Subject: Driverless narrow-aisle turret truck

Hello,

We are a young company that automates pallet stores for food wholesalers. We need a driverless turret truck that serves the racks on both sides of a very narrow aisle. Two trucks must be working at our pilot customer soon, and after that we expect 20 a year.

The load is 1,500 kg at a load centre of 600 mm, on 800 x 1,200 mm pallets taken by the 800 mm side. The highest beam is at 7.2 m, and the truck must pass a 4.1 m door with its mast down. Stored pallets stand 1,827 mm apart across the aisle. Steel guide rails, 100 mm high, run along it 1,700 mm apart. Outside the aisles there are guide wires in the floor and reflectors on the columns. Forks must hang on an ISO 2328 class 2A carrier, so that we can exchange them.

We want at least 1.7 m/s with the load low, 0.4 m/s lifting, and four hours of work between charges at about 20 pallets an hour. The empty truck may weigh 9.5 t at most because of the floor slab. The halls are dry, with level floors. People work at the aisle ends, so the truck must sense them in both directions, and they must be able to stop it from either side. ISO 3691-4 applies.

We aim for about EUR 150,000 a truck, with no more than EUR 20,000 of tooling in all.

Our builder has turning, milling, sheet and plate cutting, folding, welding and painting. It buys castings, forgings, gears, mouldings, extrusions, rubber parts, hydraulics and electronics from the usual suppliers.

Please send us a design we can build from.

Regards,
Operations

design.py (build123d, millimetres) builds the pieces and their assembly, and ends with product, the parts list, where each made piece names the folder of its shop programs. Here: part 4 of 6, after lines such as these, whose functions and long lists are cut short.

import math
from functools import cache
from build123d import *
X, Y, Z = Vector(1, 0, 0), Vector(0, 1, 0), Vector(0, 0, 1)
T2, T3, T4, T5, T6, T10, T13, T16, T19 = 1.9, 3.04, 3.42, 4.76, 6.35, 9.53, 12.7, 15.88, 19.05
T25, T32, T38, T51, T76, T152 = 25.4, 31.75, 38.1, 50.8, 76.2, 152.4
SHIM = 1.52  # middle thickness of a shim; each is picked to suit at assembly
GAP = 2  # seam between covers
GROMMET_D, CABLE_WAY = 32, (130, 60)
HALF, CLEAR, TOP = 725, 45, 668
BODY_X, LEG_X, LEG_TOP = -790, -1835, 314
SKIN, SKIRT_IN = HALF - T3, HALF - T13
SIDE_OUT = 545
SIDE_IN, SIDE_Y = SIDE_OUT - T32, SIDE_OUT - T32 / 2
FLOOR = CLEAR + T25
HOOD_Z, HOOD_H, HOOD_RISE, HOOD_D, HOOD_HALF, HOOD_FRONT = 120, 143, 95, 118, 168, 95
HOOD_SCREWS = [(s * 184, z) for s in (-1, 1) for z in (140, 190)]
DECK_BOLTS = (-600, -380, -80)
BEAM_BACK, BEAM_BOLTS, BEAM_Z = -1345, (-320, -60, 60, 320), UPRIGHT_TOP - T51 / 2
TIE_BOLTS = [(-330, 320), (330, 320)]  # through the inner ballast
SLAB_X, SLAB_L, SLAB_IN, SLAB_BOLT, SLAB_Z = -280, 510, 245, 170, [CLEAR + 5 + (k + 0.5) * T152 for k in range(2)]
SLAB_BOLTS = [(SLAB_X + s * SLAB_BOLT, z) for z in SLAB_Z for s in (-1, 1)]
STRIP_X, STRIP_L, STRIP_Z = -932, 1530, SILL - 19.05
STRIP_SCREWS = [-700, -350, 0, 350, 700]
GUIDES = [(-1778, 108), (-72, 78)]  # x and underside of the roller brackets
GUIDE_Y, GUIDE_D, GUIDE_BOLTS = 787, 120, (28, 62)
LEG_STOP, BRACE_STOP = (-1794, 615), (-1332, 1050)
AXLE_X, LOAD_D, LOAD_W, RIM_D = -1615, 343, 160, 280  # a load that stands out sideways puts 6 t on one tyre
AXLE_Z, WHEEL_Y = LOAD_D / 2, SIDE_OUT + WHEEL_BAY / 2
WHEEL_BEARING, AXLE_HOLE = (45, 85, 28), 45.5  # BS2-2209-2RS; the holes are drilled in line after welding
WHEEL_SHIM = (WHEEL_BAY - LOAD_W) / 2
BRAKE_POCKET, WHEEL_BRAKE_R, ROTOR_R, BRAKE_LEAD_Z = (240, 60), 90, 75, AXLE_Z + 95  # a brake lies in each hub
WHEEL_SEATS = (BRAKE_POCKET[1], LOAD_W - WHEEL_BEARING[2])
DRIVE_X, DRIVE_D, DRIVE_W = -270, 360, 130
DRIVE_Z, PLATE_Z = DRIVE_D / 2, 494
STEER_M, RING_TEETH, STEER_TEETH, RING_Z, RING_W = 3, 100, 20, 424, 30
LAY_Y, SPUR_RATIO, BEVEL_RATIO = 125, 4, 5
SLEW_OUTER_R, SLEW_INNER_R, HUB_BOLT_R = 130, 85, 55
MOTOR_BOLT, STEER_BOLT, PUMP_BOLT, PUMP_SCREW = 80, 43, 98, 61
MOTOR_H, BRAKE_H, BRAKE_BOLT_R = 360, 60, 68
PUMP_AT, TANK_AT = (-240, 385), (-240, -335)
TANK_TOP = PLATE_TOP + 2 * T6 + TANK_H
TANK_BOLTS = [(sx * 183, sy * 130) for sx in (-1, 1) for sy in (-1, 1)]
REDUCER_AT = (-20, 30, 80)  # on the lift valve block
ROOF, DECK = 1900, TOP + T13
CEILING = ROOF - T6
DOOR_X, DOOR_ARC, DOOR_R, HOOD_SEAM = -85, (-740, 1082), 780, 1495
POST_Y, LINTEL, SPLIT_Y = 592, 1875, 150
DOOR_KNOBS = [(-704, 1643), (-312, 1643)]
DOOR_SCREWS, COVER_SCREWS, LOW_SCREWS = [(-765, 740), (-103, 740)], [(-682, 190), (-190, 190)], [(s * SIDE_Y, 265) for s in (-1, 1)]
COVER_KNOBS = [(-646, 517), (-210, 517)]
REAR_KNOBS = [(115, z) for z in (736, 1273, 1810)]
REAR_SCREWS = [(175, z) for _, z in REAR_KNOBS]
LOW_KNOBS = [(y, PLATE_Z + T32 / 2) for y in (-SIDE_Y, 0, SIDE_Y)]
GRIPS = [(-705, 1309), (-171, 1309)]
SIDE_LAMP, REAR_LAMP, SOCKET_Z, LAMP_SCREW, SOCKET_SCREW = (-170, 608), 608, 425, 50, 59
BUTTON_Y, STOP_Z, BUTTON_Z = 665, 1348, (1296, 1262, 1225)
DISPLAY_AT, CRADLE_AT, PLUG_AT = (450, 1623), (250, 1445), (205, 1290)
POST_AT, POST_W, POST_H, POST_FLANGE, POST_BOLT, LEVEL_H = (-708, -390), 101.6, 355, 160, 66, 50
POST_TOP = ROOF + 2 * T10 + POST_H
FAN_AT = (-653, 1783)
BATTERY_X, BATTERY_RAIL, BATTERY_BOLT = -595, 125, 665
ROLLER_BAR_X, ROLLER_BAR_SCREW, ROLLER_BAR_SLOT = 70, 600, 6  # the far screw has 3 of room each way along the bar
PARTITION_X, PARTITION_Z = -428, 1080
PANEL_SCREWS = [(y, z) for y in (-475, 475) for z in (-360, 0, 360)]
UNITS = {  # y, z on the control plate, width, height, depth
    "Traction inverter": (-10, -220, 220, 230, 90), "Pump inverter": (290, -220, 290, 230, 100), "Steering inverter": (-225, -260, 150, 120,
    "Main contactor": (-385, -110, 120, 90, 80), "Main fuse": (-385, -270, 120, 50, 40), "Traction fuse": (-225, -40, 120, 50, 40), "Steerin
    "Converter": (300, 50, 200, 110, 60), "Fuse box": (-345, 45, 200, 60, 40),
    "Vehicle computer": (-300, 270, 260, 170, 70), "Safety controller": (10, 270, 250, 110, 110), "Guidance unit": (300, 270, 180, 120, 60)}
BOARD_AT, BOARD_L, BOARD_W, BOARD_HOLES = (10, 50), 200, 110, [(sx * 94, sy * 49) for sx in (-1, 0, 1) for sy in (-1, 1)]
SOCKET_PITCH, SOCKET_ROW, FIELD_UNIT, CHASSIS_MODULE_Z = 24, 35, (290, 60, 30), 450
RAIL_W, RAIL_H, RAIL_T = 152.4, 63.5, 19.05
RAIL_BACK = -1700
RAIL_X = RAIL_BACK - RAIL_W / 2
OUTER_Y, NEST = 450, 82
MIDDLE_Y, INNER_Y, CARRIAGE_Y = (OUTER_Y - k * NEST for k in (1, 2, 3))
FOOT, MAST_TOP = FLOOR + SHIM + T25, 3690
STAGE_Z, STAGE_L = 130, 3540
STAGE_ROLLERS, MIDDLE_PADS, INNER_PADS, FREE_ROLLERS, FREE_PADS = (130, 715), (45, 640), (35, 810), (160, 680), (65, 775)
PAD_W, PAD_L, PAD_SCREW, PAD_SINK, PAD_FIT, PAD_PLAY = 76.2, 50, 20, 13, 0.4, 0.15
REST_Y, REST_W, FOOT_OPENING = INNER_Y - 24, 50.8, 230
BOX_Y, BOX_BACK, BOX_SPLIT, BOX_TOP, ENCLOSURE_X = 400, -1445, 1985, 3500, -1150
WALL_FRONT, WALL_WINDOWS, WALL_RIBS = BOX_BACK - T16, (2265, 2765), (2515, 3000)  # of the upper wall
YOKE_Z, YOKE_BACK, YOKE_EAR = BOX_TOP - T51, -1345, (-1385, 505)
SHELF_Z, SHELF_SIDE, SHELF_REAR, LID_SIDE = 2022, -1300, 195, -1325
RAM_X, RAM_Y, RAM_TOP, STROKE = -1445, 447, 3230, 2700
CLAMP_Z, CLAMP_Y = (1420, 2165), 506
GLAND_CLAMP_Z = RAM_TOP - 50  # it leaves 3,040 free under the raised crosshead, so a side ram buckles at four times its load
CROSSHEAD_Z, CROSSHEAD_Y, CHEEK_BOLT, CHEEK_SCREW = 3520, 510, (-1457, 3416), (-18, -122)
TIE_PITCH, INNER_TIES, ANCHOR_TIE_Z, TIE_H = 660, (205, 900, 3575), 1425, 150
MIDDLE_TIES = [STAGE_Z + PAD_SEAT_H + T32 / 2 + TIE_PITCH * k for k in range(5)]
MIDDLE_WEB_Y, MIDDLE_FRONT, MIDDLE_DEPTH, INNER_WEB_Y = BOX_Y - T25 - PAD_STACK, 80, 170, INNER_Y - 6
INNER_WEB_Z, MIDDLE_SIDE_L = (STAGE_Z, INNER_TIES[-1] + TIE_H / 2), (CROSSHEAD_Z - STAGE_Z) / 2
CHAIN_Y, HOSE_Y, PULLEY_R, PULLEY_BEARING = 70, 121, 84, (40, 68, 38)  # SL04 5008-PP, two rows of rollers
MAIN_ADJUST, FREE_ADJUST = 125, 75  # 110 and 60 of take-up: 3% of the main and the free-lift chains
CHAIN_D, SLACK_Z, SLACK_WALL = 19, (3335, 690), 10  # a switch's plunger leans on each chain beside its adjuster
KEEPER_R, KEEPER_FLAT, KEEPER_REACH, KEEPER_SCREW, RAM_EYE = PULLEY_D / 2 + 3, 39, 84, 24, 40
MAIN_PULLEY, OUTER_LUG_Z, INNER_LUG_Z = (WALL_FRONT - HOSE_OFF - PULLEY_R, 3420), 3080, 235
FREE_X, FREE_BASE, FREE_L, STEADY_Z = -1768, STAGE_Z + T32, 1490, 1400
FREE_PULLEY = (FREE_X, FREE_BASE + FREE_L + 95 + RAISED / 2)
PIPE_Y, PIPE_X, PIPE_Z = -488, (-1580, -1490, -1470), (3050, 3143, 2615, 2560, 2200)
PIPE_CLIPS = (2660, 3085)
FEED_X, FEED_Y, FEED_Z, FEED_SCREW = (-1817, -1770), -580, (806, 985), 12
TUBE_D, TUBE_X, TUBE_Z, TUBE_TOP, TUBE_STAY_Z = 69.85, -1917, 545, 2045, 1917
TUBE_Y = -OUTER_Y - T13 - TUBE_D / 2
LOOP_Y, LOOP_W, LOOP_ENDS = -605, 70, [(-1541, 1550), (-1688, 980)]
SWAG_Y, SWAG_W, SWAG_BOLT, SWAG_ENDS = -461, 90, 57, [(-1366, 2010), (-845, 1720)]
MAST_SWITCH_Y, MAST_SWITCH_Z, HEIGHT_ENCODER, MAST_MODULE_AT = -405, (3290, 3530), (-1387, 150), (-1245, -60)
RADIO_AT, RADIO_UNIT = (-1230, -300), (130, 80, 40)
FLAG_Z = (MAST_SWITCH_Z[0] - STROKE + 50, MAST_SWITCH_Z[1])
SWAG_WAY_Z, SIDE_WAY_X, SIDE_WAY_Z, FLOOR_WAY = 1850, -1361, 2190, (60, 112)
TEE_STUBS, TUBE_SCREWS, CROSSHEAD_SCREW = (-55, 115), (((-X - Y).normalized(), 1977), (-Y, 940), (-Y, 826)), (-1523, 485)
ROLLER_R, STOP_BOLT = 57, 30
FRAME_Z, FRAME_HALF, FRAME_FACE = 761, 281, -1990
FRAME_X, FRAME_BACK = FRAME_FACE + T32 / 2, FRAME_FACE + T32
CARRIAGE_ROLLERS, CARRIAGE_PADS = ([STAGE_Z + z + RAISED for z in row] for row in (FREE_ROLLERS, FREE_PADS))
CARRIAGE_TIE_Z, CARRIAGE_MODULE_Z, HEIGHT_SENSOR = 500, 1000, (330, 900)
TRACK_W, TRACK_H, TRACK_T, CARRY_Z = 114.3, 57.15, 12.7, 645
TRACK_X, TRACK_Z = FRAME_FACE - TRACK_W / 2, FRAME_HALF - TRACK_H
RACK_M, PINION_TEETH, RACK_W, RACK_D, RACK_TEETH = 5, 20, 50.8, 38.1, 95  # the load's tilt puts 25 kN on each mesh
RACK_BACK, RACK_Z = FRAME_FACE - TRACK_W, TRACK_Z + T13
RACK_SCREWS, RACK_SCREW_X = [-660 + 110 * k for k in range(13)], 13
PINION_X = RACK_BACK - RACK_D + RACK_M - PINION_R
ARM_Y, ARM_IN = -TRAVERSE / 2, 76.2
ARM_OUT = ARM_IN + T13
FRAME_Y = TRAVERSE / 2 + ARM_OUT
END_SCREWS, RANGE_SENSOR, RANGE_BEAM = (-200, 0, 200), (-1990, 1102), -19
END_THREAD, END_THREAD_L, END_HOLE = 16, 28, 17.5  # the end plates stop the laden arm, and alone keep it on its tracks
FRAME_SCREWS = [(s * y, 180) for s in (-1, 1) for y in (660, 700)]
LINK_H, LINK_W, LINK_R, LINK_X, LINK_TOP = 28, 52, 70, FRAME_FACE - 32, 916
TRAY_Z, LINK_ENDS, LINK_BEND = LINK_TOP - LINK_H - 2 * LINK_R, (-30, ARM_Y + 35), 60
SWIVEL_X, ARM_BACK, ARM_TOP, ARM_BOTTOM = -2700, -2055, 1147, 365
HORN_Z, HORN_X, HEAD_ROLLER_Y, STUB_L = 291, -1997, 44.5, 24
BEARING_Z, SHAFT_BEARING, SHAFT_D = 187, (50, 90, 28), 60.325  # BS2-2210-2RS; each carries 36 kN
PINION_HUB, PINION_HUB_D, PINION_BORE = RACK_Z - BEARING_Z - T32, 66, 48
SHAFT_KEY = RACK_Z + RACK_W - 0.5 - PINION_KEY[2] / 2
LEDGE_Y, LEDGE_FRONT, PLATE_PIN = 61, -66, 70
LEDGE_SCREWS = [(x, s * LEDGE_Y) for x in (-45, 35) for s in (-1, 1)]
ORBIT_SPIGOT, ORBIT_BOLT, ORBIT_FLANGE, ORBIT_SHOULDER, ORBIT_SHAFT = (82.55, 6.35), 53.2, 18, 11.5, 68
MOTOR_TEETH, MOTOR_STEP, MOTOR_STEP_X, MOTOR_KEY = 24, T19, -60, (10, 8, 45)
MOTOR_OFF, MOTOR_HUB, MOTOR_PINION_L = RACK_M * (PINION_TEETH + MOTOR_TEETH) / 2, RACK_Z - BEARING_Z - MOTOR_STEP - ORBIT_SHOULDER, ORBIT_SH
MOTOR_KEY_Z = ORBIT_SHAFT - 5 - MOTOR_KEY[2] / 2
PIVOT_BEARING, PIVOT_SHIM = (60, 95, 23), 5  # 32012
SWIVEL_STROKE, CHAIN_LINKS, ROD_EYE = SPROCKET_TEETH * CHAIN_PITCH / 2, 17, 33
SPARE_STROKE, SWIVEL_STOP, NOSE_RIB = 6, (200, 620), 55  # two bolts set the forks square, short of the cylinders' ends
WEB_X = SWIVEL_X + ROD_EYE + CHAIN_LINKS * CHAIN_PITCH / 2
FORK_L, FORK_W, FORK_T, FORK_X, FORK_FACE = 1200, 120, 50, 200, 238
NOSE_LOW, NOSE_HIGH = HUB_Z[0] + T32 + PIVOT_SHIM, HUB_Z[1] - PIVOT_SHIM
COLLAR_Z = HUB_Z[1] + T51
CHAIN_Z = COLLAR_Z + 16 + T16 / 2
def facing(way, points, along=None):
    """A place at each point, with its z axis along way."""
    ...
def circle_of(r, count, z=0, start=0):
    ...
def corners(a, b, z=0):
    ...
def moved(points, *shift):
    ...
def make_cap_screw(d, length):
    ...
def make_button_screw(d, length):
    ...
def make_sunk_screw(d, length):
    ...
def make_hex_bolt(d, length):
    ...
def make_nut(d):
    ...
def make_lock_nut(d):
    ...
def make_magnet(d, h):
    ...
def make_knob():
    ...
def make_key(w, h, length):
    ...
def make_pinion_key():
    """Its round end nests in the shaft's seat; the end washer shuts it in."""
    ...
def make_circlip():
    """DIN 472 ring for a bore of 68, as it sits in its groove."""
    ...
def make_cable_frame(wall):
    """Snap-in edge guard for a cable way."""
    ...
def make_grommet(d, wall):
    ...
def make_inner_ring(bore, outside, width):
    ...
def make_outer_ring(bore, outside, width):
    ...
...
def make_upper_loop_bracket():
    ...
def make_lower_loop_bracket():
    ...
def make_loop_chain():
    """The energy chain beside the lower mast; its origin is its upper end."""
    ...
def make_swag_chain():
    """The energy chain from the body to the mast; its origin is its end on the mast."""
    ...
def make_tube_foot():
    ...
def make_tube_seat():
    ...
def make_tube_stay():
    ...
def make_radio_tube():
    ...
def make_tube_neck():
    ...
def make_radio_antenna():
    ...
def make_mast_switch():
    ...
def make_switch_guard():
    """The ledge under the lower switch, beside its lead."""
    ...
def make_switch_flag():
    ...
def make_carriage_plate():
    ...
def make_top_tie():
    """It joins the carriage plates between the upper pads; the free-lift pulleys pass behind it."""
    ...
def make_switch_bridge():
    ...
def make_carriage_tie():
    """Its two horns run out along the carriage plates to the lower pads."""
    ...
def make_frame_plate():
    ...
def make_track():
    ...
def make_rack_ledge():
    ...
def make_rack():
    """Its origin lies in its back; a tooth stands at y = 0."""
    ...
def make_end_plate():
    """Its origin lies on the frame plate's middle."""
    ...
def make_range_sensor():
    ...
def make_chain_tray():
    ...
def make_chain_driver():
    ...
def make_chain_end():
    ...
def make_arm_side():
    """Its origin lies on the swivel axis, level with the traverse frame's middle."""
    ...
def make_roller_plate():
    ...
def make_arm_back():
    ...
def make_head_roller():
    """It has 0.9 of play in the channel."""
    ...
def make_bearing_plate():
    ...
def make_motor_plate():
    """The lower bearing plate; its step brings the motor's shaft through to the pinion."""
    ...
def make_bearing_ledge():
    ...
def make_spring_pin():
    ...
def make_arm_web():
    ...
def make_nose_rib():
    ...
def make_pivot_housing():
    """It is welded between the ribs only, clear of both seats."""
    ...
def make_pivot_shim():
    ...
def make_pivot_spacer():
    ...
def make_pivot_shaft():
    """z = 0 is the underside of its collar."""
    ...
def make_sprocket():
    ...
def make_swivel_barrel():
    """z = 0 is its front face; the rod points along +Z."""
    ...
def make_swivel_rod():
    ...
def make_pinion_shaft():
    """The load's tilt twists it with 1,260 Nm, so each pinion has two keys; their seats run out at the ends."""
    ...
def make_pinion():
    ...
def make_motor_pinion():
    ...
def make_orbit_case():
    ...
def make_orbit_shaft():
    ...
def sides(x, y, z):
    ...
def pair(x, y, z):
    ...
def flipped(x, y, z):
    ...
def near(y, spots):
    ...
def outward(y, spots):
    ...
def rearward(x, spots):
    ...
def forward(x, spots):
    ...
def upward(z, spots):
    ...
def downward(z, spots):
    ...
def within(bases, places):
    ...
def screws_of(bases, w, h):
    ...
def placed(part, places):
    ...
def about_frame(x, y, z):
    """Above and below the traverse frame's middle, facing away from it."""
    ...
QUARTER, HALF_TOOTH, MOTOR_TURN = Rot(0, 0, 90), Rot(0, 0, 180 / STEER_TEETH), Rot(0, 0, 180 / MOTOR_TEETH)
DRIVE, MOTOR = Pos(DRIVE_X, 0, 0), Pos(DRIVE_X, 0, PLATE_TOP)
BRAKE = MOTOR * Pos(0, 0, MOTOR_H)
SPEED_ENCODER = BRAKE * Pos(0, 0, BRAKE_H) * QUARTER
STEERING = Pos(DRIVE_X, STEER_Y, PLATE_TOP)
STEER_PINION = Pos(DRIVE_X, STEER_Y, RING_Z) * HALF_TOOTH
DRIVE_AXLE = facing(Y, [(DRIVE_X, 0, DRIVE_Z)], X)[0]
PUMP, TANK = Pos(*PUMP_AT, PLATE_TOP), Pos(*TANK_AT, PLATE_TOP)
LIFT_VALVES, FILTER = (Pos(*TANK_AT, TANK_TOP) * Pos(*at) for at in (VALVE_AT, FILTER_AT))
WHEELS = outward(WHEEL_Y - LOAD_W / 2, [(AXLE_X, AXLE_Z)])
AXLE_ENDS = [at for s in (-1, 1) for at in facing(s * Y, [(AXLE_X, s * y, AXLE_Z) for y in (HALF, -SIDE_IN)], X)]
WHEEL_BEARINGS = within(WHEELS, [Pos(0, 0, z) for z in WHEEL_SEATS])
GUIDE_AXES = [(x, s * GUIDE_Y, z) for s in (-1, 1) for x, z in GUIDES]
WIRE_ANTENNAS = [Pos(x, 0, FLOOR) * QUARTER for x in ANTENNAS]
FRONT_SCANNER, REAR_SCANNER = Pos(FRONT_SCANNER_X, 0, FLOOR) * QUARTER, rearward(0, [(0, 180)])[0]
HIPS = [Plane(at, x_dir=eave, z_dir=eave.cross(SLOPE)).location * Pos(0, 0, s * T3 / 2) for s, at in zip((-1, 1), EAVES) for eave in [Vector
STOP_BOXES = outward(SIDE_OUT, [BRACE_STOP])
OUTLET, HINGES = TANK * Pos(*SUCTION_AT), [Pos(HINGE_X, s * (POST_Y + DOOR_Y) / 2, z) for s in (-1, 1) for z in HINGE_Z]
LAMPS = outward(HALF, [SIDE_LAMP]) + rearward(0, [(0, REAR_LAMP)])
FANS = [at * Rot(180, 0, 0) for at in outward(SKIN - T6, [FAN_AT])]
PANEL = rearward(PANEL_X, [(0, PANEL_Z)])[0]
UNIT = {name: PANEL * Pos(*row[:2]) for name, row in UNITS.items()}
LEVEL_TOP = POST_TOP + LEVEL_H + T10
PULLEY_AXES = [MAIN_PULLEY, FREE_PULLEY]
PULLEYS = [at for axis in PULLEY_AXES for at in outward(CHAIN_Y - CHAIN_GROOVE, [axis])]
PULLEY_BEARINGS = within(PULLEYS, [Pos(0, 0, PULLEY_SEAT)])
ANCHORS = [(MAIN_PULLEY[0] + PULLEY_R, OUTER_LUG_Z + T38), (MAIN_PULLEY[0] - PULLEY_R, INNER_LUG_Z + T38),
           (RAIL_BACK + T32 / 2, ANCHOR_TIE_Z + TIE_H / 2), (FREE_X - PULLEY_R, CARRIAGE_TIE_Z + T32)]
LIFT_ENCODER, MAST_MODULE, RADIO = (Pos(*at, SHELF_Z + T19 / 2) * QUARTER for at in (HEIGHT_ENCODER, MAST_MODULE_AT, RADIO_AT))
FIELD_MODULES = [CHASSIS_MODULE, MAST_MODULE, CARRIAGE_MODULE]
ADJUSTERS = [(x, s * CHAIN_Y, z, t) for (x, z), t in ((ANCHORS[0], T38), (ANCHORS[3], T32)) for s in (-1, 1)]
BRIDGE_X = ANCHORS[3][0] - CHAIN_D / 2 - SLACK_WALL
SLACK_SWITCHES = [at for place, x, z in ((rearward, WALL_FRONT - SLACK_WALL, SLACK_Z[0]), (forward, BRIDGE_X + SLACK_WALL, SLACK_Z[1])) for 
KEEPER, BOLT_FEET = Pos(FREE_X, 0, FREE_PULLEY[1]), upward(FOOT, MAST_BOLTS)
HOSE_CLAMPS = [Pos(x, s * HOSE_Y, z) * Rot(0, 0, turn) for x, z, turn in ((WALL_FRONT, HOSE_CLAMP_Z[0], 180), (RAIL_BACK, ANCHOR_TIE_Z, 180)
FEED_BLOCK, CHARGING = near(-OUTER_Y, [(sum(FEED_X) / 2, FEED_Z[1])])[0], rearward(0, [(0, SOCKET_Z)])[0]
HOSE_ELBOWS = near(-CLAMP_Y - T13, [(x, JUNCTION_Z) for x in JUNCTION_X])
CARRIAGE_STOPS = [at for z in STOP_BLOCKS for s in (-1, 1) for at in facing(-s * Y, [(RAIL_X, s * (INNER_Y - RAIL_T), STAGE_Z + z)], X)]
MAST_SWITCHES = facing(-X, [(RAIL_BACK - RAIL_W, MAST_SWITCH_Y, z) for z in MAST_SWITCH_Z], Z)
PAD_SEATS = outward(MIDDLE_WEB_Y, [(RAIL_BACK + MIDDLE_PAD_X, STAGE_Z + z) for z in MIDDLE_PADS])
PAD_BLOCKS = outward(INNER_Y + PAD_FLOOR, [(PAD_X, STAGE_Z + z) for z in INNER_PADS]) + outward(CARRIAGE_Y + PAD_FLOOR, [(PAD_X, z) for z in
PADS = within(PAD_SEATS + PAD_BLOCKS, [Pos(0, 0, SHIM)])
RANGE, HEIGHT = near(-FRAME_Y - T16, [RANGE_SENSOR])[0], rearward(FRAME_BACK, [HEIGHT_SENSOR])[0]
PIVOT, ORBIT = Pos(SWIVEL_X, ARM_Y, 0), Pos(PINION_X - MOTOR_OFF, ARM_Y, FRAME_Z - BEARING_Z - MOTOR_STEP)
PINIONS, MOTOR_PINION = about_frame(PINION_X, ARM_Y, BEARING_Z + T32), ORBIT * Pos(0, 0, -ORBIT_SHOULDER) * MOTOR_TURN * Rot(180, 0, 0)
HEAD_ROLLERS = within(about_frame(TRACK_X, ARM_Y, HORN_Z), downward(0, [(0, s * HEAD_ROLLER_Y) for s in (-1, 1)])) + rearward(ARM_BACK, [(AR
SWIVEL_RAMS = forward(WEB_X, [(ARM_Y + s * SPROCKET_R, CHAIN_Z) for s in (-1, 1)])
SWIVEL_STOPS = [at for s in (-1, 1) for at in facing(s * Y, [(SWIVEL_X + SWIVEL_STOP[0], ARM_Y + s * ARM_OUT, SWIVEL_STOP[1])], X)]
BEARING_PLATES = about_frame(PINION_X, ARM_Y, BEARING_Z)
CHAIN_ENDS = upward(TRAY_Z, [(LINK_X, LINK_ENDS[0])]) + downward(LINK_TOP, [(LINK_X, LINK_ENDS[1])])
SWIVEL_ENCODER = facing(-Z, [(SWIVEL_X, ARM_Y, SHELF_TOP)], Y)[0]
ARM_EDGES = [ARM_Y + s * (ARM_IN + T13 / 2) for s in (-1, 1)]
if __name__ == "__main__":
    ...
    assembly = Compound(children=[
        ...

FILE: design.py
        *placed(make_rear_ballast(), [at for z in SLAB_Z for at in pair(SLAB_X, SIDE_IN, z)]),  # Rear ballast
        *placed(make_hex_bolt(20, 70), outward(SIDE_OUT, SLAB_BOLTS)),  # Slab bolt
        Pos(BODY_X + T25, 0, 0) * make_inner_ballast(),  # Inner ballast-1
        *placed(make_hex_bolt(20, 110), forward(BODY_X, TIE_BOLTS)),  # Tie bolt
        *placed(make_lock_nut(20), rearward(BODY_X + T25 + T51, TIE_BOLTS)),  # Tie nut
        *placed(make_load_hub(), WHEELS),  # Load hub
        *placed(make_tyre(LOAD_D, LOAD_W), WHEELS),  # Load tyre
        *placed(make_outer_ring(*WHEEL_BEARING), WHEEL_BEARINGS),  # Wheel bearing outer
        *placed(make_inner_ring(*WHEEL_BEARING), WHEEL_BEARINGS),  # Wheel bearing inner
        *placed(make_wheel_spacer(), within(WHEELS, [Pos(0, 0, WHEEL_SEATS[0] + WHEEL_BEARING[2])])),  # Wheel spacer
        *placed(make_wheel_sleeve(), within(WHEELS, [Pos(0, 0, -WHEEL_SHIM)])),  # Wheel sleeve

        *placed(make_wheel_shim(), within(WHEELS, [Pos(0, 0, LOAD_W)])),  # Wheel shim
        *placed(make_wheel_brake_magnet(), WHEELS),  # Wheel brake magnet
        *placed(make_wheel_brake_disc(), WHEELS),  # Wheel brake disc
        *placed(make_cap_screw(10, 45), within(WHEELS, downward(-WHEEL_SHIM - T32, circle_of(WHEEL_BRAKE_R, 4, start=45)))),  # Wheel brake screw
        *placed(make_sunk_screw(10, 110), within(WHEELS, upward(LOAD_W, circle_of(ROTOR_R, 4)))),  # Disc screw
        *placed(make_load_axle(), outward(SIDE_IN, [(AXLE_X, AXLE_Z)])),  # Load axle
        *placed(make_axle_washer(), AXLE_ENDS),  # Axle washer
        *placed(make_hex_bolt(16, 35), within(AXLE_ENDS, [Pos(0, 0, T6)])),  # Axle bolt
        *placed(make_guide_bracket(), [Pos(x, s * HALF, z) * Rot(0, 0, 90 - 90 * s) for s in (-1, 1) for x, z in GUIDES]),  # Guide bracket
        *placed(make_cap_screw(12, 25), outward(HALF + T13, [(x + s * GUIDE_BOLTS[0], z + GUIDE_BOLTS[1]) for x, z in GUIDES for s in (-1, 1)])),  # Guide screw
        *placed(make_guide_stud(), [Pos(*at) for at in GUIDE_AXES]),  # Guide stud
        *placed(make_guide_roller(), [Pos(*at) for at in GUIDE_AXES]),  # Guide roller
        *placed(make_lock_nut(16), [Pos(*at) * Pos(0, 0, T13) for at in GUIDE_AXES]),  # Guide nut
        *placed(make_edge_rail(), sides(STRIP_X, HALF + 19.05 / 2, STRIP_Z)),  # Edge rail
        *placed(make_button_screw(8, 30), outward(HALF + 19.05, [(STRIP_X + x, STRIP_Z) for x in STRIP_SCREWS])),  # Edge screw
        *placed(make_safety_edge(), pair(STRIP_X, HALF, STRIP_Z - 19.05)),  # Safety edge
        DRIVE * Pos(0, 0, PLATE_Z - 36) * make_slewing_outer(),  # Slewing outer-1
        DRIVE * Pos(0, 0, PLATE_Z - 36) * make_slewing_inner(),  # Slewing inner-1
        *placed(make_cap_screw(12, 55), within([MOTOR], upward(0, circle_of(SLEW_OUTER_R, 6)))),  # Slewing screw
        *placed(make_cap_screw(12, 70), within([DRIVE], upward(PLATE_Z - 17, circle_of(SLEW_INNER_R, 6)))),  # Ring screw
        DRIVE * Pos(0, 0, RING_Z) * make_ring_gear(),  # Ring gear-1
        DRIVE * make_gearbox_housing(),  # Gearbox housing-1
        DRIVE * Pos(0, 0, RING_Z - 51) * make_gearbox_input(),  # Gearbox input-1
        DRIVE * Pos(0, LAY_Y, RING_Z - 51) * make_gearbox_lay_shaft(),  # Gearbox lay shaft-1
        DRIVE_AXLE * make_gearbox_output(),  # Gearbox output-1
        DRIVE_AXLE * Pos(0, 0, -DRIVE_W / 2) * make_drive_hub(),  # Drive hub-1
        DRIVE_AXLE * Pos(0, 0, -DRIVE_W / 2) * make_tyre(DRIVE_D, DRIVE_W),  # Drive tyre-1
        *placed(make_cap_screw(12, 40), within([DRIVE_AXLE], downward(3, circle_of(HUB_BOLT_R, 6)))),  # Hub screw
        MOTOR * make_traction_stator(),  # Traction stator-1
        MOTOR * make_traction_rotor(),  # Traction rotor-1
        *placed(make_cap_screw(12, 40), within([MOTOR], upward(15, corners(MOTOR_BOLT, MOTOR_BOLT))) + within([PUMP], upward(15, corners(PUMP_BOLT, PUMP_BOLT)))),  # Motor screw
        BRAKE * make_brake_magnet(),  # Brake magnet-1
        BRAKE * make_brake_disc(),  # Brake disc-1
        *placed(make_cap_screw(8, 75), within([BRAKE], upward(BRAKE_H, circle_of(BRAKE_BOLT_R, 3)))),  # Brake screw
        SPEED_ENCODER * make_encoder(Y, -Y),  # Speed encoder-1
        SWIVEL_ENCODER * make_encoder(Y),  # Swivel encoder-1
        *placed(make_cap_screw(6, 14), screws_of([SPEED_ENCODER, SWIVEL_ENCODER], 90, 58)),  # Encoder screw
        STEERING * make_steering_case(),  # Steering case-1
        STEERING * HALF_TOOTH * make_steering_output(),  # Steering output-1
        *placed(make_cap_screw(8, 35), within([STEERING], upward(15, corners(STEER_BOLT, STEER_BOLT)))),  # Steering screw
        STEER_PINION * make_steering_pinion(),  # Steering pinion-1
        STEER_PINION * Pos(10, 0, RING_W / 2) * make_key(8, 7, 26),  # Steering key-1
        STEER_PINION * Rot(180, 0, 0) * make_end_washer(),  # End washer-1
        STEER_PINION * Rot(180, 0, 0) * Pos(0, 0, T6) * make_cap_screw(12, 25),  # End screw-1
        PUMP * make_pump_motor(),  # Pump motor-1
        PUMP * make_gear_pump(),  # Gear pump-1
        *placed(make_cap_screw(10, 60), within([PUMP], downward(-45, [(s * PUMP_SCREW, 0) for s in (-1, 1)]))),  # Pump screw
        TANK * make_tank_base(),  # Tank base-1
        *placed(make_tank_wall(), within([TANK], pair(0, 0, T6))),  # Tank wall
        TANK * Pos(0, 0, T6) * make_tank_baffle(),  # Tank baffle-1
        Pos(*TANK_AT, TANK_TOP - T6) * make_tank_lid(),  # Tank lid-1
        *placed(make_cap_screw(8, 20), within([TANK], upward(T6, TANK_BOLTS))),  # Tank screw
        LIFT_VALVES * make_lift_valve_block(),  # Lift valve block-1
        LIFT_VALVES * Pos(REDUCER_AT) * make_reducing_valve(),  # Reducing valve-1
        FILTER * make_return_filter(),  # Return filter-1
        OUTLET * make_tank_outlet(),  # Tank outlet-1
        *placed(make_cap_screw(6, 12), within([OUTLET], downward(-6, [(0, s * 42) for s in (-1, 1)]))),  # Outlet screw
        *placed(make_cap_screw(6, 12), screws_of([LIFT_VALVES], 220, 110) + screws_of([FILTER], 112, 90)),  # Tank lid screw
        *placed(make_wire_antenna(), WIRE_ANTENNAS),  # Wire antenna
        FRONT_SCANNER * make_front_scanner(),  # Front scanner-1
        *placed(make_cap_screw(6, 16), screws_of(WIRE_ANTENNAS, 280, 80) + screws_of([FRONT_SCANNER], 132, 100)),  # Floor screw
        *placed(make_field_module(*FIELD_UNIT), FIELD_MODULES),  # Field module
        *placed(make_cap_screw(6, 16), screws_of(FIELD_MODULES, *FIELD_UNIT[:2])),  # Module screw
        REAR_SCANNER * make_rear_scanner(),  # Rear scanner-1
        *placed(make_cap_screw(6, 16), screws_of([REAR_SCANNER], 140, 110)),  # Scanner screw
        Pos(0, 0, HOOD_Z) * make_nose_hood(),  # Nose hood-1
        Plane(EAVES[0], x_dir=Y, z_dir=Y.cross(SLOPE)).location * make_hood_roof(),  # Hood roof-1
        *placed(make_hood_hip(), HIPS),  # Hood hip
        *placed(make_button_screw(6, 16), rearward(T3, HOOD_SCREWS)),  # Hood screw
        *placed(make_stop_button(T5), sides(*LEG_STOP, LEG_TOP)),  # Leg stop button
        *placed(make_stop_box(), STOP_BOXES),  # Stop box
        *placed(make_box_button(), within(STOP_BOXES, [Pos(0, 0, 50)])),  # Box button
        *placed(make_cap_screw(6, 16), screws_of(STOP_BOXES, 110, 85)),  # Stop box screw

        Pos(0, 0, TOP) * make_deck(),  # Deck-1
        *placed(make_cap_screw(12, 35), upward(DECK, [(x, s * SIDE_Y) for x in DECK_BOLTS for s in (-1, 1)])),  # Deck screw
        *placed(make_battery_rail(), [Pos(BATTERY_X + s * BATTERY_RAIL, 0, DECK) for s in (-1, 1)]),  # Battery rail
        *placed(make_roller_bar(), [Pos(BATTERY_X + s * ROLLER_BAR_X, 0, DECK) for s in (-1, 1)]),  # Roller bar
        *placed(make_cap_screw(6, 20), within([Pos(BATTERY_X, 0, 0)], upward(DECK + 9, corners(ROLLER_BAR_X, ROLLER_BAR_SCREW)))),  # Roller bar screw
        *placed(make_side_frame(), sides(0, SKIN - T6 / 2, 0)),  # Side frame
        Pos(BODY_X, 0, 0) * make_front_wall(),  # Front wall-1
        forward(BODY_X, [(SWAG_Y - 9, SWAG_WAY_Z)])[0] * make_cable_frame(T6),  # Wall frame-1
        Pos(-T3, 0, 0) * make_rear_frame(),  # Rear frame-1
        Pos(PARTITION_X, 0, 0) * make_partition(),  # Partition-1
        Pos(0, 0, CEILING) * make_roof(),  # Roof-1
        Pos(0, -HALF, TOP + GAP) * make_near_post(),  # Near post-1
        Pos(0, HALF, TOP + GAP) * make_far_post(),  # Far post-1
        Pos(0, -HALF, HOOD_SEAM) * make_near_hood(),  # Near hood-1
        Pos(0, HALF, HOOD_SEAM) * make_far_hood(),  # Far hood-1
        Pos(0, 0, LINTEL) * make_lintel(),  # Lintel-1
        *placed(make_side_door(), sides(0, HALF - T3 / 2, 0)),  # Side door
        *placed(make_grip(), outward(HALF, GRIPS)),  # Grip
        *placed(make_side_cover(), sides(0, HALF - T3 / 2, 0)),  # Side cover
        *placed(make_knob(), outward(HALF, DOOR_KNOBS + COVER_KNOBS)),  # Side knob
        *placed(make_button_screw(6, 10), outward(HALF, DOOR_SCREWS + COVER_SCREWS)),  # Cover screw
        Pos() * make_rear_cover(),  # Rear cover-1
        Pos() * make_rear_door(),  # Rear door-1
        Pos() * make_service_panel(),  # Service panel-1
        *placed(make_hinge_pin(), HINGES),  # Hinge pin
        *placed(make_hinge_socket(), HINGES),  # Hinge socket
        *placed(make_knob(), rearward(0, REAR_KNOBS + LOW_KNOBS)),  # Rear knob
        *placed(make_button_screw(6, 10), rearward(0, REAR_SCREWS + LOW_SCREWS)),  # Rear screw
        *placed(make_lamp(), LAMPS),  # Lamp
        *placed(make_button_screw(3, 10), within(LAMPS, upward(6, [(s * LAMP_SCREW, 0) for s in (-1, 1)]))),  # Lamp screw
        CHARGING * make_charging_socket(),  # Charging socket-1
        *placed(make_button_screw(3, 8), within([CHARGING], upward(4, [(s * SOCKET_SCREW, 0) for s in (-1, 1)]))),  # Socket screw
        *placed(make_stop_button(T3), rearward(0, [(s * BUTTON_Y, STOP_Z) for s in (-1, 1)])),  # Rear stop button
        *placed(make_push_button(), rearward(0, [(s * BUTTON_Y, z) for s in (-1, 1) for z in BUTTON_Z])),  # Push button
        rearward(0, [DISPLAY_AT])[0] * make_display(),  # Display-1
        rearward(0, [DISPLAY_AT])[0] * make_display_glass(),  # Display glass-1
        Pos(0, *CRADLE_AT) * make_cradle(),  # Cradle-1
        Pos(0, *CRADLE_AT) * Pos(0, 0, -45) * make_cradle_floor(),  # Cradle floor-1
        Pos(0, *CRADLE_AT) * make_pendant(),  # Pendant-1
        Pos(0, *CRADLE_AT) * make_pendant_magnet(),  # Pendant magnet-1
        Pos(0, *CRADLE_AT) * facing(Vector(45, 0, 62), [(81, 35, 27.5)])[0] * make_pendant_stop(),  # Pendant stop-1
        rearward(0, [PLUG_AT])[0] * make_pendant_plug(),  # Pendant plug-1
        *placed(make_post_flange(), [Pos(*POST_AT, ROOF), Pos(*POST_AT, POST_TOP - T10)]),  # Post flange
        Pos(*POST_AT, ROOF + T10) * make_laser_post(),  # Laser post-1
        *placed(make_cap_screw(6, 16), upward(ROOF + T10, [tuple(at) for at in moved(corners(POST_BOLT, POST_BOLT), *POST_AT)])),  # Post screw
        downward(CEILING, [POST_AT])[0] * make_grommet(GROMMET_D, T6 + T10),  # Roof grommet-1
        *placed(make_level_spacer(), within([Pos(*POST_AT)], upward(POST_TOP, corners(POST_BOLT, POST_BOLT)))),  # Level spacer
        Pos(*POST_AT, LEVEL_TOP - T10) * make_level_plate(),  # Level plate-1
        *placed(make_cap_screw(6, 70), within([Pos(*POST_AT)], downward(POST_TOP - T10, corners(POST_BOLT, POST_BOLT)))),  # Level screw
        Pos(*POST_AT, LEVEL_TOP) * make_navigation_scanner(),  # Navigation scanner-1
        Pos(*POST_AT, LEVEL_TOP + 70) * make_scanner_window(),  # Scanner window-1
        *placed(make_cap_screw(6, 20), within([Pos(*POST_AT)], downward(LEVEL_TOP - T10, corners(40, 40)))),  # Navigation screw
        Pos(BATTERY_X, 0, DECK + 19.05) * make_battery(),  # Battery-1
        *placed(make_cap_screw(12, 30), within([Pos(BATTERY_X, 0, 0)], upward(DECK + 31.05, corners(BATTERY_RAIL, BATTERY_BOLT)))),  # Battery screw
        PANEL * make_control_plate(),  # Control plate-1
        *placed(make_cap_screw(6, 16), within([PANEL], upward(0, PANEL_SCREWS))),  # Plate screw
        UNIT["Traction inverter"] * make_inverter("Traction inverter"),  # Traction inverter-1
        UNIT["Pump inverter"] * make_inverter("Pump inverter"),  # Pump inverter-1
        UNIT["Steering inverter"] * make_inverter("Steering inverter"),  # Steering inverter-1
        UNIT["Main contactor"] * make_power_part("Main contactor"),  # Main contactor-1
        UNIT["Main fuse"] * make_power_part("Main fuse"),  # Main fuse-1
        UNIT["Traction fuse"] * make_power_part("Traction fuse"),  # Traction fuse-1
        UNIT["Steering fuse"] * make_power_part("Steering fuse"),  # Steering fuse-1
        UNIT["Converter"] * make_module(*UNITS["Converter"][2:]),  # Converter-1
        UNIT["Fuse box"] * make_field_module(*UNITS["Fuse box"][2:]),  # Fuse box-1
        UNIT["Vehicle computer"] * make_module(*UNITS["Vehicle computer"][2:]),  # Vehicle computer-1
        UNIT["Safety controller"] * make_module(*UNITS["Safety controller"][2:], rows=2),  # Safety controller-1
        UNIT["Guidance unit"] * make_module(*UNITS["Guidance unit"][2:]),  # Guidance unit-1
        *placed(make_cap_screw(6, 14), [at for name, row in UNITS.items() for at in screws_of([UNIT[name]], *row[2:4])]),  # Unit screw
        *placed(make_board_spacer(), within([PANEL * Pos(*BOARD_AT)], upward(0, BOARD_HOLES))),  # Board spacer
        PANEL * Pos(*BOARD_AT, 10) * make_relay_board(),  # Relay board-1
        *placed(make_cap_screw(3, 6), within([PANEL * Pos(*BOARD_AT)], upward(11.6, BOARD_HOLES))),  # Board screw
        *placed(make_fan(), FANS),  # Fan
        *placed(make_cap_screw(4, 30), [Pos(0, s * (SKIN - T6 - 25), 0) * at for s in (-1, 1) for at in facing(-s * Y, [(FAN_AT[0] + a, 0, FAN_AT[1] + a) for a in (-52.5, 52.5)])]),  # Fan screw

        *placed(make_foot_shim(), flipped(RAIL_X, 0, FLOOR + SHIM / 2)),  # Foot shim
        Pos(RAIL_X, 0, FLOOR + SHIM) * make_mast_foot(),  # Mast foot-1
        *placed(make_rest_block(), sides(RAIL_X, REST_Y, FOOT)),  # Rest block
        *placed(make_foot_washer(), BOLT_FEET),  # Foot washer
        *placed(make_cap_screw(20, 55), within(BOLT_FEET, [Pos(0, 0, T6)])),  # Mast screw
        Pos(BOX_BACK, 0, BEAM_Z) * make_beam_shim(),  # Beam shim-1
        *placed(make_beam_washer(), rearward(BEAM_BACK, [(y, BEAM_Z) for y in BEAM_BOLTS])),  # Beam washer
        *placed(make_hex_bolt(16, 130), rearward(BEAM_BACK + T6, [(y, BEAM_Z) for y in BEAM_BOLTS])),  # Beam bolt
        *placed(make_outer_rail(), pair(RAIL_X, OUTER_Y, FOOT)),  # Outer rail
        *placed(make_rail_cap(), pair(RAIL_X, OUTER_Y, MAST_TOP - T13)),  # Rail cap
        *placed(make_cap_screw(10, 30), within(pair(RAIL_X, OUTER_Y, MAST_TOP), upward(0, [(s * (RAIL_W - RAIL_T) / 2, RAIL_H / 2) for s in (-1, 1)]))),  # Cap screw
        *placed(make_lower_mast_side(), sides(RAIL_BACK, BOX_Y - T25 / 2, FOOT)),  # Lower mast side
        *placed(make_upper_mast_side(), [Pos(RAIL_BACK, T25 / 2 - BOX_Y, BOX_SPLIT), Pos(WALL_FRONT, BOX_Y - T25 / 2, BOX_SPLIT) * Rot(0, 0, 180)]),  # Upper mast side
        Pos(BOX_BACK, 0, 0) * make_lower_mast_wall(),  # Lower mast wall-1
        Pos(BOX_BACK, 0, BOX_SPLIT) * make_upper_mast_wall(),  # Upper mast wall-1
        *placed(make_wall_rib(), [Pos(BOX_BACK, 0, z) for z in WALL_RIBS]),  # Wall rib
        Pos(0, 0, YOKE_Z) * make_mast_yoke(),  # Mast yoke-1
        *placed(make_gusset(), sides(RAIL_BACK, OUTER_Y - T13 / 2, YOKE_Z)),  # Gusset
        Pos(ANCHORS[0][0], 0, OUTER_LUG_Z) * make_chain_lug(),  # Chain lug-1
        *placed(make_ram_clamp(), [at for z in CLAMP_Z for at in flipped(RAM_X, RAM_Y, z)]),  # Ram clamp
        *placed(make_gland_clamp(), flipped(RAM_X, RAM_Y, GLAND_CLAMP_Z)),  # Gland clamp
        Pos(SWAG_ENDS[0][0], -CLAMP_Y, SWAG_ENDS[0][1]) * make_junction_plate(),  # Junction plate-1
        HOSE_ELBOWS[0] * make_hose_elbow(TEE_STUBS[0]),  # Front tee-1
        *placed(make_hose_elbow(), HOSE_ELBOWS[1:3]),  # Hose elbow
        HOSE_ELBOWS[3] * make_hose_elbow(TEE_STUBS[1]),  # Rear tee-1
        Pos(BOX_BACK, 0, SHELF_Z) * make_enclosure_floor(),  # Enclosure floor-1
        Pos(BOX_BACK, 0, BOX_TOP - T19 / 2) * make_enclosure_lid(),  # Enclosure lid-1
        Pos(ENCLOSURE_X, 0, BOX_SPLIT) * make_enclosure(),  # Enclosure-1
        facing(-Y, [(SIDE_WAY_X, -BOX_Y, SIDE_WAY_Z)], Z)[0] * make_cable_frame(T3),  # Enclosure frame-1
        *placed(make_button_screw(8, 16), outward(BOX_Y, [(SHELF_SIDE, SHELF_Z), (LID_SIDE, BOX_TOP - T19 / 2)]) + rearward(ENCLOSURE_X, [(s * SHELF_REAR, SHELF_Z) for s in (-1, 1)])),  # Enclosure screw
        LIFT_ENCODER * make_height_encoder(),  # Height encoder-1
        *placed(make_cap_screw(6, 16), screws_of([LIFT_ENCODER], 150, 110)),  # Height encoder screw
        RADIO * make_field_module(*RADIO_UNIT),  # Radio client-1
        *placed(make_cap_screw(6, 16), screws_of([RADIO], *RADIO_UNIT[:2])),  # Radio screw
        *placed(make_mast_switch(), MAST_SWITCHES),  # Mast switch
        *placed(make_cap_screw(6, 14), screws_of(MAST_SWITCHES, 120, 30)),  # Switch screw
        Pos(RAIL_BACK - RAIL_W, MAST_SWITCH_Y, MAST_SWITCH_Z[0] - 66) * make_switch_guard(),  # Switch guard-1
        *placed(make_lift_barrel(), sides(RAM_X, RAM_Y, FOOT)),  # Lift barrel
        *placed(make_lift_ram(), sides(RAM_X, RAM_Y, RAM_TOP)),  # Lift ram
        *placed(make_cap_screw(16, 50), downward(FLOOR + SHIM, [(RAM_X, s * RAM_Y) for s in (-1, 1)])),  # Barrel screw
        *placed(make_hex_bolt(16, 80), sides(RAM_X, RAM_Y, CROSSHEAD_Z + T51)),  # Ram bolt
        near(-BOX_Y, [(PIPE_X[0], PIPE_Z[0])])[0] * make_pipe_elbow(),  # Pipe elbow-1
        Pos(PIPE_X[2], PIPE_Y, CLAMP_Z[1] + T13 / 2) * make_pipe_union(),  # Pipe union-1
        Pos(PIPE_X[0], PIPE_Y, PIPE_Z[0]) * make_leak_pipe(),  # Leak pipe-1
        *placed(make_pipe_clip(), facing(Z, [(RAM_X, -RAM_Y, z) for z in PIPE_CLIPS], Vector(PIPE_X[1] - RAM_X, PIPE_Y + RAM_Y))),  # Pipe clip
        FEED_BLOCK * make_feed_block(),  # Feed block-1
        *placed(make_cap_screw(6, 55), within([FEED_BLOCK], upward(45, [(0, s * FEED_SCREW) for s in (-1, 1)]))),  # Feed screw
        *placed(make_feed_pipe(), [Pos(x, FEED_Y, FEED_Z[1]) for x in FEED_X]),  # Feed pipe
        Pos(LOOP_ENDS[0][0] - 23, LOOP_Y, LOOP_ENDS[0][1]) * make_upper_loop_bracket(),  # Upper loop bracket-1
        Pos(LOOP_ENDS[1][0] - 23, LOOP_Y, LOOP_ENDS[1][1]) * make_lower_loop_bracket(),  # Lower loop bracket-1
        Pos(LOOP_ENDS[0][0], LOOP_Y, LOOP_ENDS[0][1]) * make_loop_chain(),  # Loop chain-1
        *placed(make_cap_screw(6, 14), [at for x, z in LOOP_ENDS for at in forward(x - 23 - T6, [(LOOP_Y + s * 18, z + 52) for s in (-1, 1)])]),  # Loop screw
        Pos(SWAG_ENDS[0][0], SWAG_Y, SWAG_ENDS[0][1]) * make_swag_chain(),  # Swag chain-1
        *placed(make_cap_screw(6, 20), near(-CLAMP_Y - T13, [(SWAG_ENDS[0][0] + s * 12, SWAG_ENDS[0][1] + 50) for s in (-1, 1)])),  # Junction screw
        *placed(make_cap_screw(6, 12), forward(BODY_X - 6, [(SWAG_Y + s * SWAG_BOLT, SWAG_ENDS[1][1] + 60) for s in (-1, 1)])),  # Swag screw
        Pos(TUBE_X, -OUTER_Y, TUBE_Z) * make_tube_foot(),  # Tube foot-1
        Pos(TUBE_X, TUBE_Y, TUBE_Z) * make_tube_seat(),  # Tube seat-1
        Pos(TUBE_X, -OUTER_Y, TUBE_STAY_Z) * make_tube_stay(),  # Tube stay-1
        Pos(TUBE_X, TUBE_Y, TUBE_Z) * make_radio_tube(),  # Radio tube-1
        *placed(make_cap_screw(8, 10), [facing(way, [Vector(TUBE_X, TUBE_Y, z) + way * TUBE_D / 2])[0] for way, z in TUBE_SCREWS]),  # Tube screw
        Pos(TUBE_X, TUBE_Y, TUBE_TOP) * make_tube_neck(),  # Tube neck-1
        Pos(TUBE_X, TUBE_Y, TUBE_TOP + 167) * make_radio_antenna(),  # Radio antenna-1

        *placed(make_stage_rail(), pair(RAIL_X, MIDDLE_Y, STAGE_Z) + pair(RAIL_X, INNER_Y, STAGE_Z)),  # Stage rail
        *placed(make_mast_roller(), [at for y in (MIDDLE_Y, INNER_Y) for at in outward(y, [(RAIL_X, STAGE_Z + z) for z in STAGE_ROLLERS])] + outward(CARRIAGE_Y, [(RAIL_X, z) for z in CARRIAGE_ROLLERS])),  # Mast roller
        *placed(make_pad_seat(), PAD_SEATS),  # Pad seat
        *placed(make_pad_block(), PAD_BLOCKS),  # Pad block
        *placed(make_pad_shim(), PAD_SEATS + PAD_BLOCKS),  # Pad shim
        *placed(make_side_pad(), PADS),  # Side pad
        *placed(make_pad_bush(), within(PADS, upward(0, PAD_SCREWS))),  # Pad bush
        *placed(make_cap_screw(8, 20), within(PADS, upward(T19 - PAD_SINK, PAD_SCREWS))),  # Pad screw
        *placed(make_middle_tie(), [Pos(RAIL_BACK, 0, z) for z in MIDDLE_TIES]),  # Middle tie
        *placed(make_lower_middle_side(), sides(RAIL_BACK, MIDDLE_WEB_Y + T6 / 2, STAGE_Z)),  # Lower middle side
        *placed(make_middle_side(), sides(RAIL_BACK, MIDDLE_WEB_Y + T6 / 2, STAGE_Z + MIDDLE_SIDE_L)),  # Middle side
        *placed(make_middle_panel(), [Pos(RAIL_BACK + MIDDLE_FRONT, 0, z) for z in MIDDLE_TIES[:-1]]),  # Middle panel
        Pos(RAIL_BACK + MIDDLE_FRONT, 0, 0) * make_top_panel(),  # Top panel-1
        Pos(RAIL_BACK + MIDDLE_DEPTH, 0, 0) * make_lower_middle_web(),  # Lower middle web-1
        Pos(RAIL_BACK + MIDDLE_DEPTH, 0, 0) * make_upper_middle_web(),  # Upper middle web-1

        Pos(RAIL_BACK, 0, CROSSHEAD_Z) * make_crosshead(),  # Crosshead-1
        *placed(make_cap_screw(16, 20), sides(*CROSSHEAD_SCREW, CROSSHEAD_Z + T51)),  # Crosshead screw
        *placed(make_switch_flag(), [Pos(RAIL_BACK - RAIL_W, -MIDDLE_Y, z) for z in FLAG_Z]),  # Switch flag
        *placed(make_cheek(), sides(CHEEK_BOLT[0], CROSSHEAD_Y + T16 / 2, CHEEK_BOLT[1])),  # Cheek
        *placed(make_hex_bolt(16, 16), outward(CROSSHEAD_Y + T16, [CHEEK_BOLT])),  # Cheek bolt
        *placed(make_button_screw(8, 12), outward(CROSSHEAD_Y + T16, [(CHEEK_BOLT[0] + CHEEK_SCREW[0], CHEEK_BOLT[1] + CHEEK_SCREW[1])])),  # Cheek screw
        Pos(MAIN_PULLEY[0], 0, MAIN_PULLEY[1]) * make_pulley_hanger(),  # Pulley hanger-1
        *placed(make_pulley_pin(), near(0, PULLEY_AXES)),  # Pulley pin
        *placed(make_pulley_spacer(), [at for axis in PULLEY_AXES for at in outward(T76 / 2, [axis])]),  # Pulley spacer
        *placed(make_pulley(), PULLEYS),  # Pulley
        *placed(make_outer_ring(*PULLEY_BEARING), PULLEY_BEARINGS),  # Pulley bearing outer
        *placed(make_inner_ring(*PULLEY_BEARING), PULLEY_BEARINGS),  # Pulley bearing inner
        *placed(make_circlip(), PULLEY_BEARINGS),  # Circlip
        *placed(make_end_washer(), within(PULLEY_BEARINGS, [Pos(0, 0, PULLEY_BEARING[2])])),  # End washer
        *placed(make_cap_screw(12, 25), within(PULLEY_BEARINGS, [Pos(0, 0, PULLEY_BEARING[2] + T6)])),  # End screw
        *placed(make_inner_tie(), [Pos(RAIL_BACK, 0, z) for z in INNER_TIES]),  # Inner tie
        Pos(RAIL_BACK, 0, ANCHOR_TIE_Z) * make_anchor_tie(),  # Anchor tie-1
        *placed(make_inner_bar(), sides(RAIL_BACK + T32 / 2, INNER_WEB_Y - T19 / 2, 0)),  # Inner bar
        Pos(RAIL_BACK + T32, 0, 0) * make_lower_inner_web(),  # Lower inner web-1
        Pos(RAIL_BACK + T32, 0, 0) * make_upper_inner_web(),  # Upper inner web-1
        Pos(ANCHORS[1][0], 0, INNER_LUG_Z) * make_foot_lug(),  # Foot lug-1
        Pos(FREE_X, 0, FREE_BASE) * make_ram_seat(),  # Ram seat-1
        Pos(FREE_X, 0, STEADY_Z) * make_ram_steady(),  # Ram steady-1
        *placed(make_carriage_stop(), CARRIAGE_STOPS),  # Carriage stop
        *placed(make_cap_screw(10, 40), within(CARRIAGE_STOPS, upward(T25, [(s * STOP_BOLT, 0) for s in (-1, 1)]))),  # Stop screw
        *placed(make_chain_anchor(30), [at for x, z in ANCHORS[1:3] for at in sides(x, CHAIN_Y, z)]),  # Chain anchor
        *placed(make_chain_anchor(190), [Pos(x, y, z + MAIN_ADJUST) for x, y, z, _ in ADJUSTERS[:2]]),  # Chain adjuster
        *placed(make_chain_anchor(130), [Pos(x, y, z + FREE_ADJUST) for x, y, z, _ in ADJUSTERS[2:]]),  # Free chain adjuster
        *placed(make_slack_switch(), SLACK_SWITCHES),  # Slack switch
        *placed(make_nut(16), [Pos(x, y, z) for x, y, z, _ in ADJUSTERS]),  # Adjuster nut
        *placed(make_lock_nut(16), facing(-Z, [(x, y, z - t) for x, y, z, t in ADJUSTERS], Y)),  # Adjuster lock nut
        *placed(make_hose_clamp(), HOSE_CLAMPS),  # Hose clamp
        Pos(FREE_X, 0, FREE_BASE) * make_free_barrel(),  # Free barrel-1
        Pos(FREE_X, 0, FREE_PULLEY[1]) * make_free_ram(),  # Free ram-1
        *placed(make_keeper_post(), within([KEEPER], sides(0, KEEPER_SCREW, RAM_EYE))),  # Keeper post
        KEEPER * make_chain_keeper(),  # Chain keeper-1
        *placed(make_cap_screw(8, 70), within([KEEPER], sides(0, KEEPER_SCREW, KEEPER_R + T3))),  # Keeper screw
        downward(FREE_BASE - T32, [(FREE_X, 0)])[0] * make_cap_screw(16, 60),  # Free barrel screw-1

        *placed(make_carriage_plate(), sides(RAIL_X, CARRIAGE_Y - T32 / 2, FRAME_Z)),  # Carriage plate
        Pos(FRAME_BACK, 0, CARRIAGE_TIE_Z) * make_carriage_tie(),  # Carriage tie-1
        Pos(FRAME_BACK, 0, CARRIAGE_PADS[1]) * make_top_tie(),  # Top tie-1
        Pos(BRIDGE_X, 0, SLACK_Z[1]) * make_switch_bridge(),  # Switch bridge-1
        Pos(FRAME_X, 0, FRAME_Z) * make_frame_plate(),  # Frame plate-1
        *placed(make_track(), within(about_frame(TRACK_X, 0, TRACK_Z), [Rot(90, 0, 0)]) + facing(-Y, [(FRAME_FACE, 0, CARRY_Z)], Z)),  # Track
        *placed(make_rack_ledge(), about_frame(RACK_BACK, 0, TRACK_Z + T13 / 2)),  # Rack ledge
        *placed(make_rack(), about_frame(RACK_BACK, 0, RACK_Z + RACK_W / 2)),  # Rack
        *placed(make_sunk_screw(8, 60), within(about_frame(RACK_BACK - RACK_SCREW_X, 0, RACK_Z + RACK_W), [Pos(0, y) for y in RACK_SCREWS])),  # Rack screw
        *placed(make_end_plate(), sides(FRAME_X, FRAME_Y + T16 / 2, FRAME_Z)),  # End plate
        *placed(make_cap_screw(END_THREAD, 40), outward(FRAME_Y + T16, [(FRAME_X, FRAME_Z + z) for z in END_SCREWS])),  # End plate screw
        *placed(make_button_screw(10, 16), rearward(FRAME_BACK, [(y, FRAME_Z + z) for y, z in FRAME_SCREWS])),  # Frame screw
        RANGE * make_range_sensor(),  # Range sensor-1
        HEIGHT * make_range_sensor(),  # Height sensor-1
        *placed(make_cap_screw(6, 14), screws_of([RANGE, HEIGHT], 96, 62)),  # Range screw
        Pos(FRAME_FACE, 0, TRAY_Z) * make_chain_tray(),  # Chain tray-1
        Pos(LINK_X, LINK_ENDS[1], LINK_TOP) * make_chain_driver(),  # Chain driver-1
        *placed(make_chain_end(), CHAIN_ENDS),  # Chain end
        *placed(make_button_screw(6, 10), within(CHAIN_ENDS, upward(3, [(s * 10, 0) for s in (-1, 1)]))),  # Chain end screw

        *placed(make_arm_side(), [Pos(SWIVEL_X, y, FRAME_Z) for y in ARM_EDGES]),  # Arm side
        *placed(make_roller_plate(), about_frame(TRACK_X, ARM_Y, HORN_Z + T25 / 2)),  # Roller plate
        Pos(ARM_BACK, ARM_Y, FRAME_Z) * make_arm_back(),  # Arm back-1
        *placed(make_head_roller(), HEAD_ROLLERS),  # Head roller
        *placed(make_bearing_ledge(), within(BEARING_PLATES, sides(0, LEDGE_Y, 0))),  # Bearing ledge
        BEARING_PLATES[0] * make_bearing_plate(),  # Bearing plate-1
        BEARING_PLATES[1] * make_motor_plate(),  # Motor plate-1
        *placed(make_cap_screw(12, 50), within(BEARING_PLATES, upward(T32, LEDGE_SCREWS))),  # Ledge screw
        *placed(make_spring_pin(), within(BEARING_PLATES, sides(PLATE_PIN, LEDGE_Y, T32 - 50))),  # Ledge pin
        Pos(WEB_X, ARM_Y, CHAIN_Z) * make_arm_web(),  # Arm web-1
        *placed(make_nose_rib(), [PIVOT * Pos(0, 0, z) for z in (NOSE_LOW + NOSE_RIB, NOSE_HIGH - NOSE_RIB - T13)]),  # Nose rib
        PIVOT * Pos(0, 0, NOSE_LOW) * make_pivot_housing(),  # Pivot housing-1
        Pos(PINION_X, ARM_Y, FRAME_Z) * make_pinion_shaft(),  # Pinion shaft-1
        *placed(make_outer_ring(*SHAFT_BEARING), about_frame(PINION_X, ARM_Y, BEARING_Z + T32 - SHAFT_BEARING[2])),  # Shaft bearing outer
        *placed(make_inner_ring(*SHAFT_BEARING), about_frame(PINION_X, ARM_Y, BEARING_Z + T32 - SHAFT_BEARING[2])),  # Shaft bearing inner
        *placed(make_pinion(), PINIONS),  # Pinion
        *placed(make_pinion_key(), within(PINIONS, [Rot(0, 0, a) * Pos(PINION_BORE / 2 - 5.5, 0, SHAFT_KEY - BEARING_Z - T32) for a in (0, 180)])),  # Pinion key
        MOTOR_PINION * make_motor_pinion(),  # Motor pinion-1
        MOTOR_PINION * Pos(11, 0, MOTOR_KEY_Z - ORBIT_SHOULDER) * make_key(*MOTOR_KEY),  # Motor key-1
        MOTOR_PINION * Pos(0, 0, MOTOR_PINION_L) * make_motor_washer(),  # Motor washer-1
        MOTOR_PINION * Pos(0, 0, MOTOR_PINION_L + T6) * make_cap_screw(8, 20),  # Motor end screw-1
        *placed(make_pinion_washer(), within(PINIONS, [Pos(0, 0, PINION_HUB + RACK_W)])),  # Pinion washer
        *placed(make_cap_screw(12, 25), within(PINIONS, [Pos(0, 0, PINION_HUB + RACK_W + T6)])),  # End screw
        *placed(make_end_washer(), within(HEAD_ROLLERS, downward(-T25, [(0, 0)]))),  # End washer
        *placed(make_cap_screw(12, 25), within(HEAD_ROLLERS, downward(-T25 - T6, [(0, 0)]))),  # End screw
        ORBIT * make_orbit_case(),  # Orbit case-1
        ORBIT * MOTOR_TURN * make_orbit_shaft(),  # Orbit shaft-1
        *placed(make_cap_screw(12, 30), within([ORBIT], sides(0, ORBIT_BOLT, ORBIT_FLANGE))),  # Orbit screw
        *placed(make_swivel_barrel(), SWIVEL_RAMS),  # Swivel barrel
        *placed(make_swivel_rod(), [SWIVEL_RAMS[0], SWIVEL_RAMS[1] * Pos(0, 0, SWIVEL_STROKE)]),  # Swivel rod
        *placed(make_cap_screw(8, 30), within(SWIVEL_RAMS, upward(T19, [(a, -21) for a in (-19, 19)]))),  # Swivel screw
        *placed(make_hex_bolt(16, 100), within(SWIVEL_STOPS, [Pos(0, 0, FORK_FACE - FORK_T - T16 - ARM_OUT - 10)])),  # Swivel stop
        *placed(make_nut(16), SWIVEL_STOPS),  # Swivel stop nut
        *placed(make_outer_ring(*PIVOT_BEARING), [PIVOT * Pos(0, 0, z) for z in (NOSE_LOW, NOSE_HIGH - PIVOT_BEARING[2])]),  # Pivot bearing outer
        *placed(make_inner_ring(*PIVOT_BEARING), [PIVOT * Pos(0, 0, z) for z in (NOSE_LOW, NOSE_HIGH - PIVOT_BEARING[2])]),  # Pivot bearing inner
        *placed(make_pivot_shim(), [PIVOT * Pos(0, 0, z) for z in (NOSE_LOW - PIVOT_SHIM, NOSE_HIGH)]),  # Pivot shim
        PIVOT * Pos(0, 0, NOSE_LOW + PIVOT_BEARING[2]) * make_pivot_spacer(),  # Pivot spacer-1
        PIVOT * Pos(0, 0, COLLAR_Z) * make_pivot_shaft(),  # Pivot shaft-1
        PIVOT * Pos(0, 0, CHAIN_Z - T16 / 2) * make_sprocket(),  # Sprocket-1
        PIVOT * Pos(0, 0, COLLAR_Z + 56) * make_magnet(10, 3),  # Encoder magnet-1
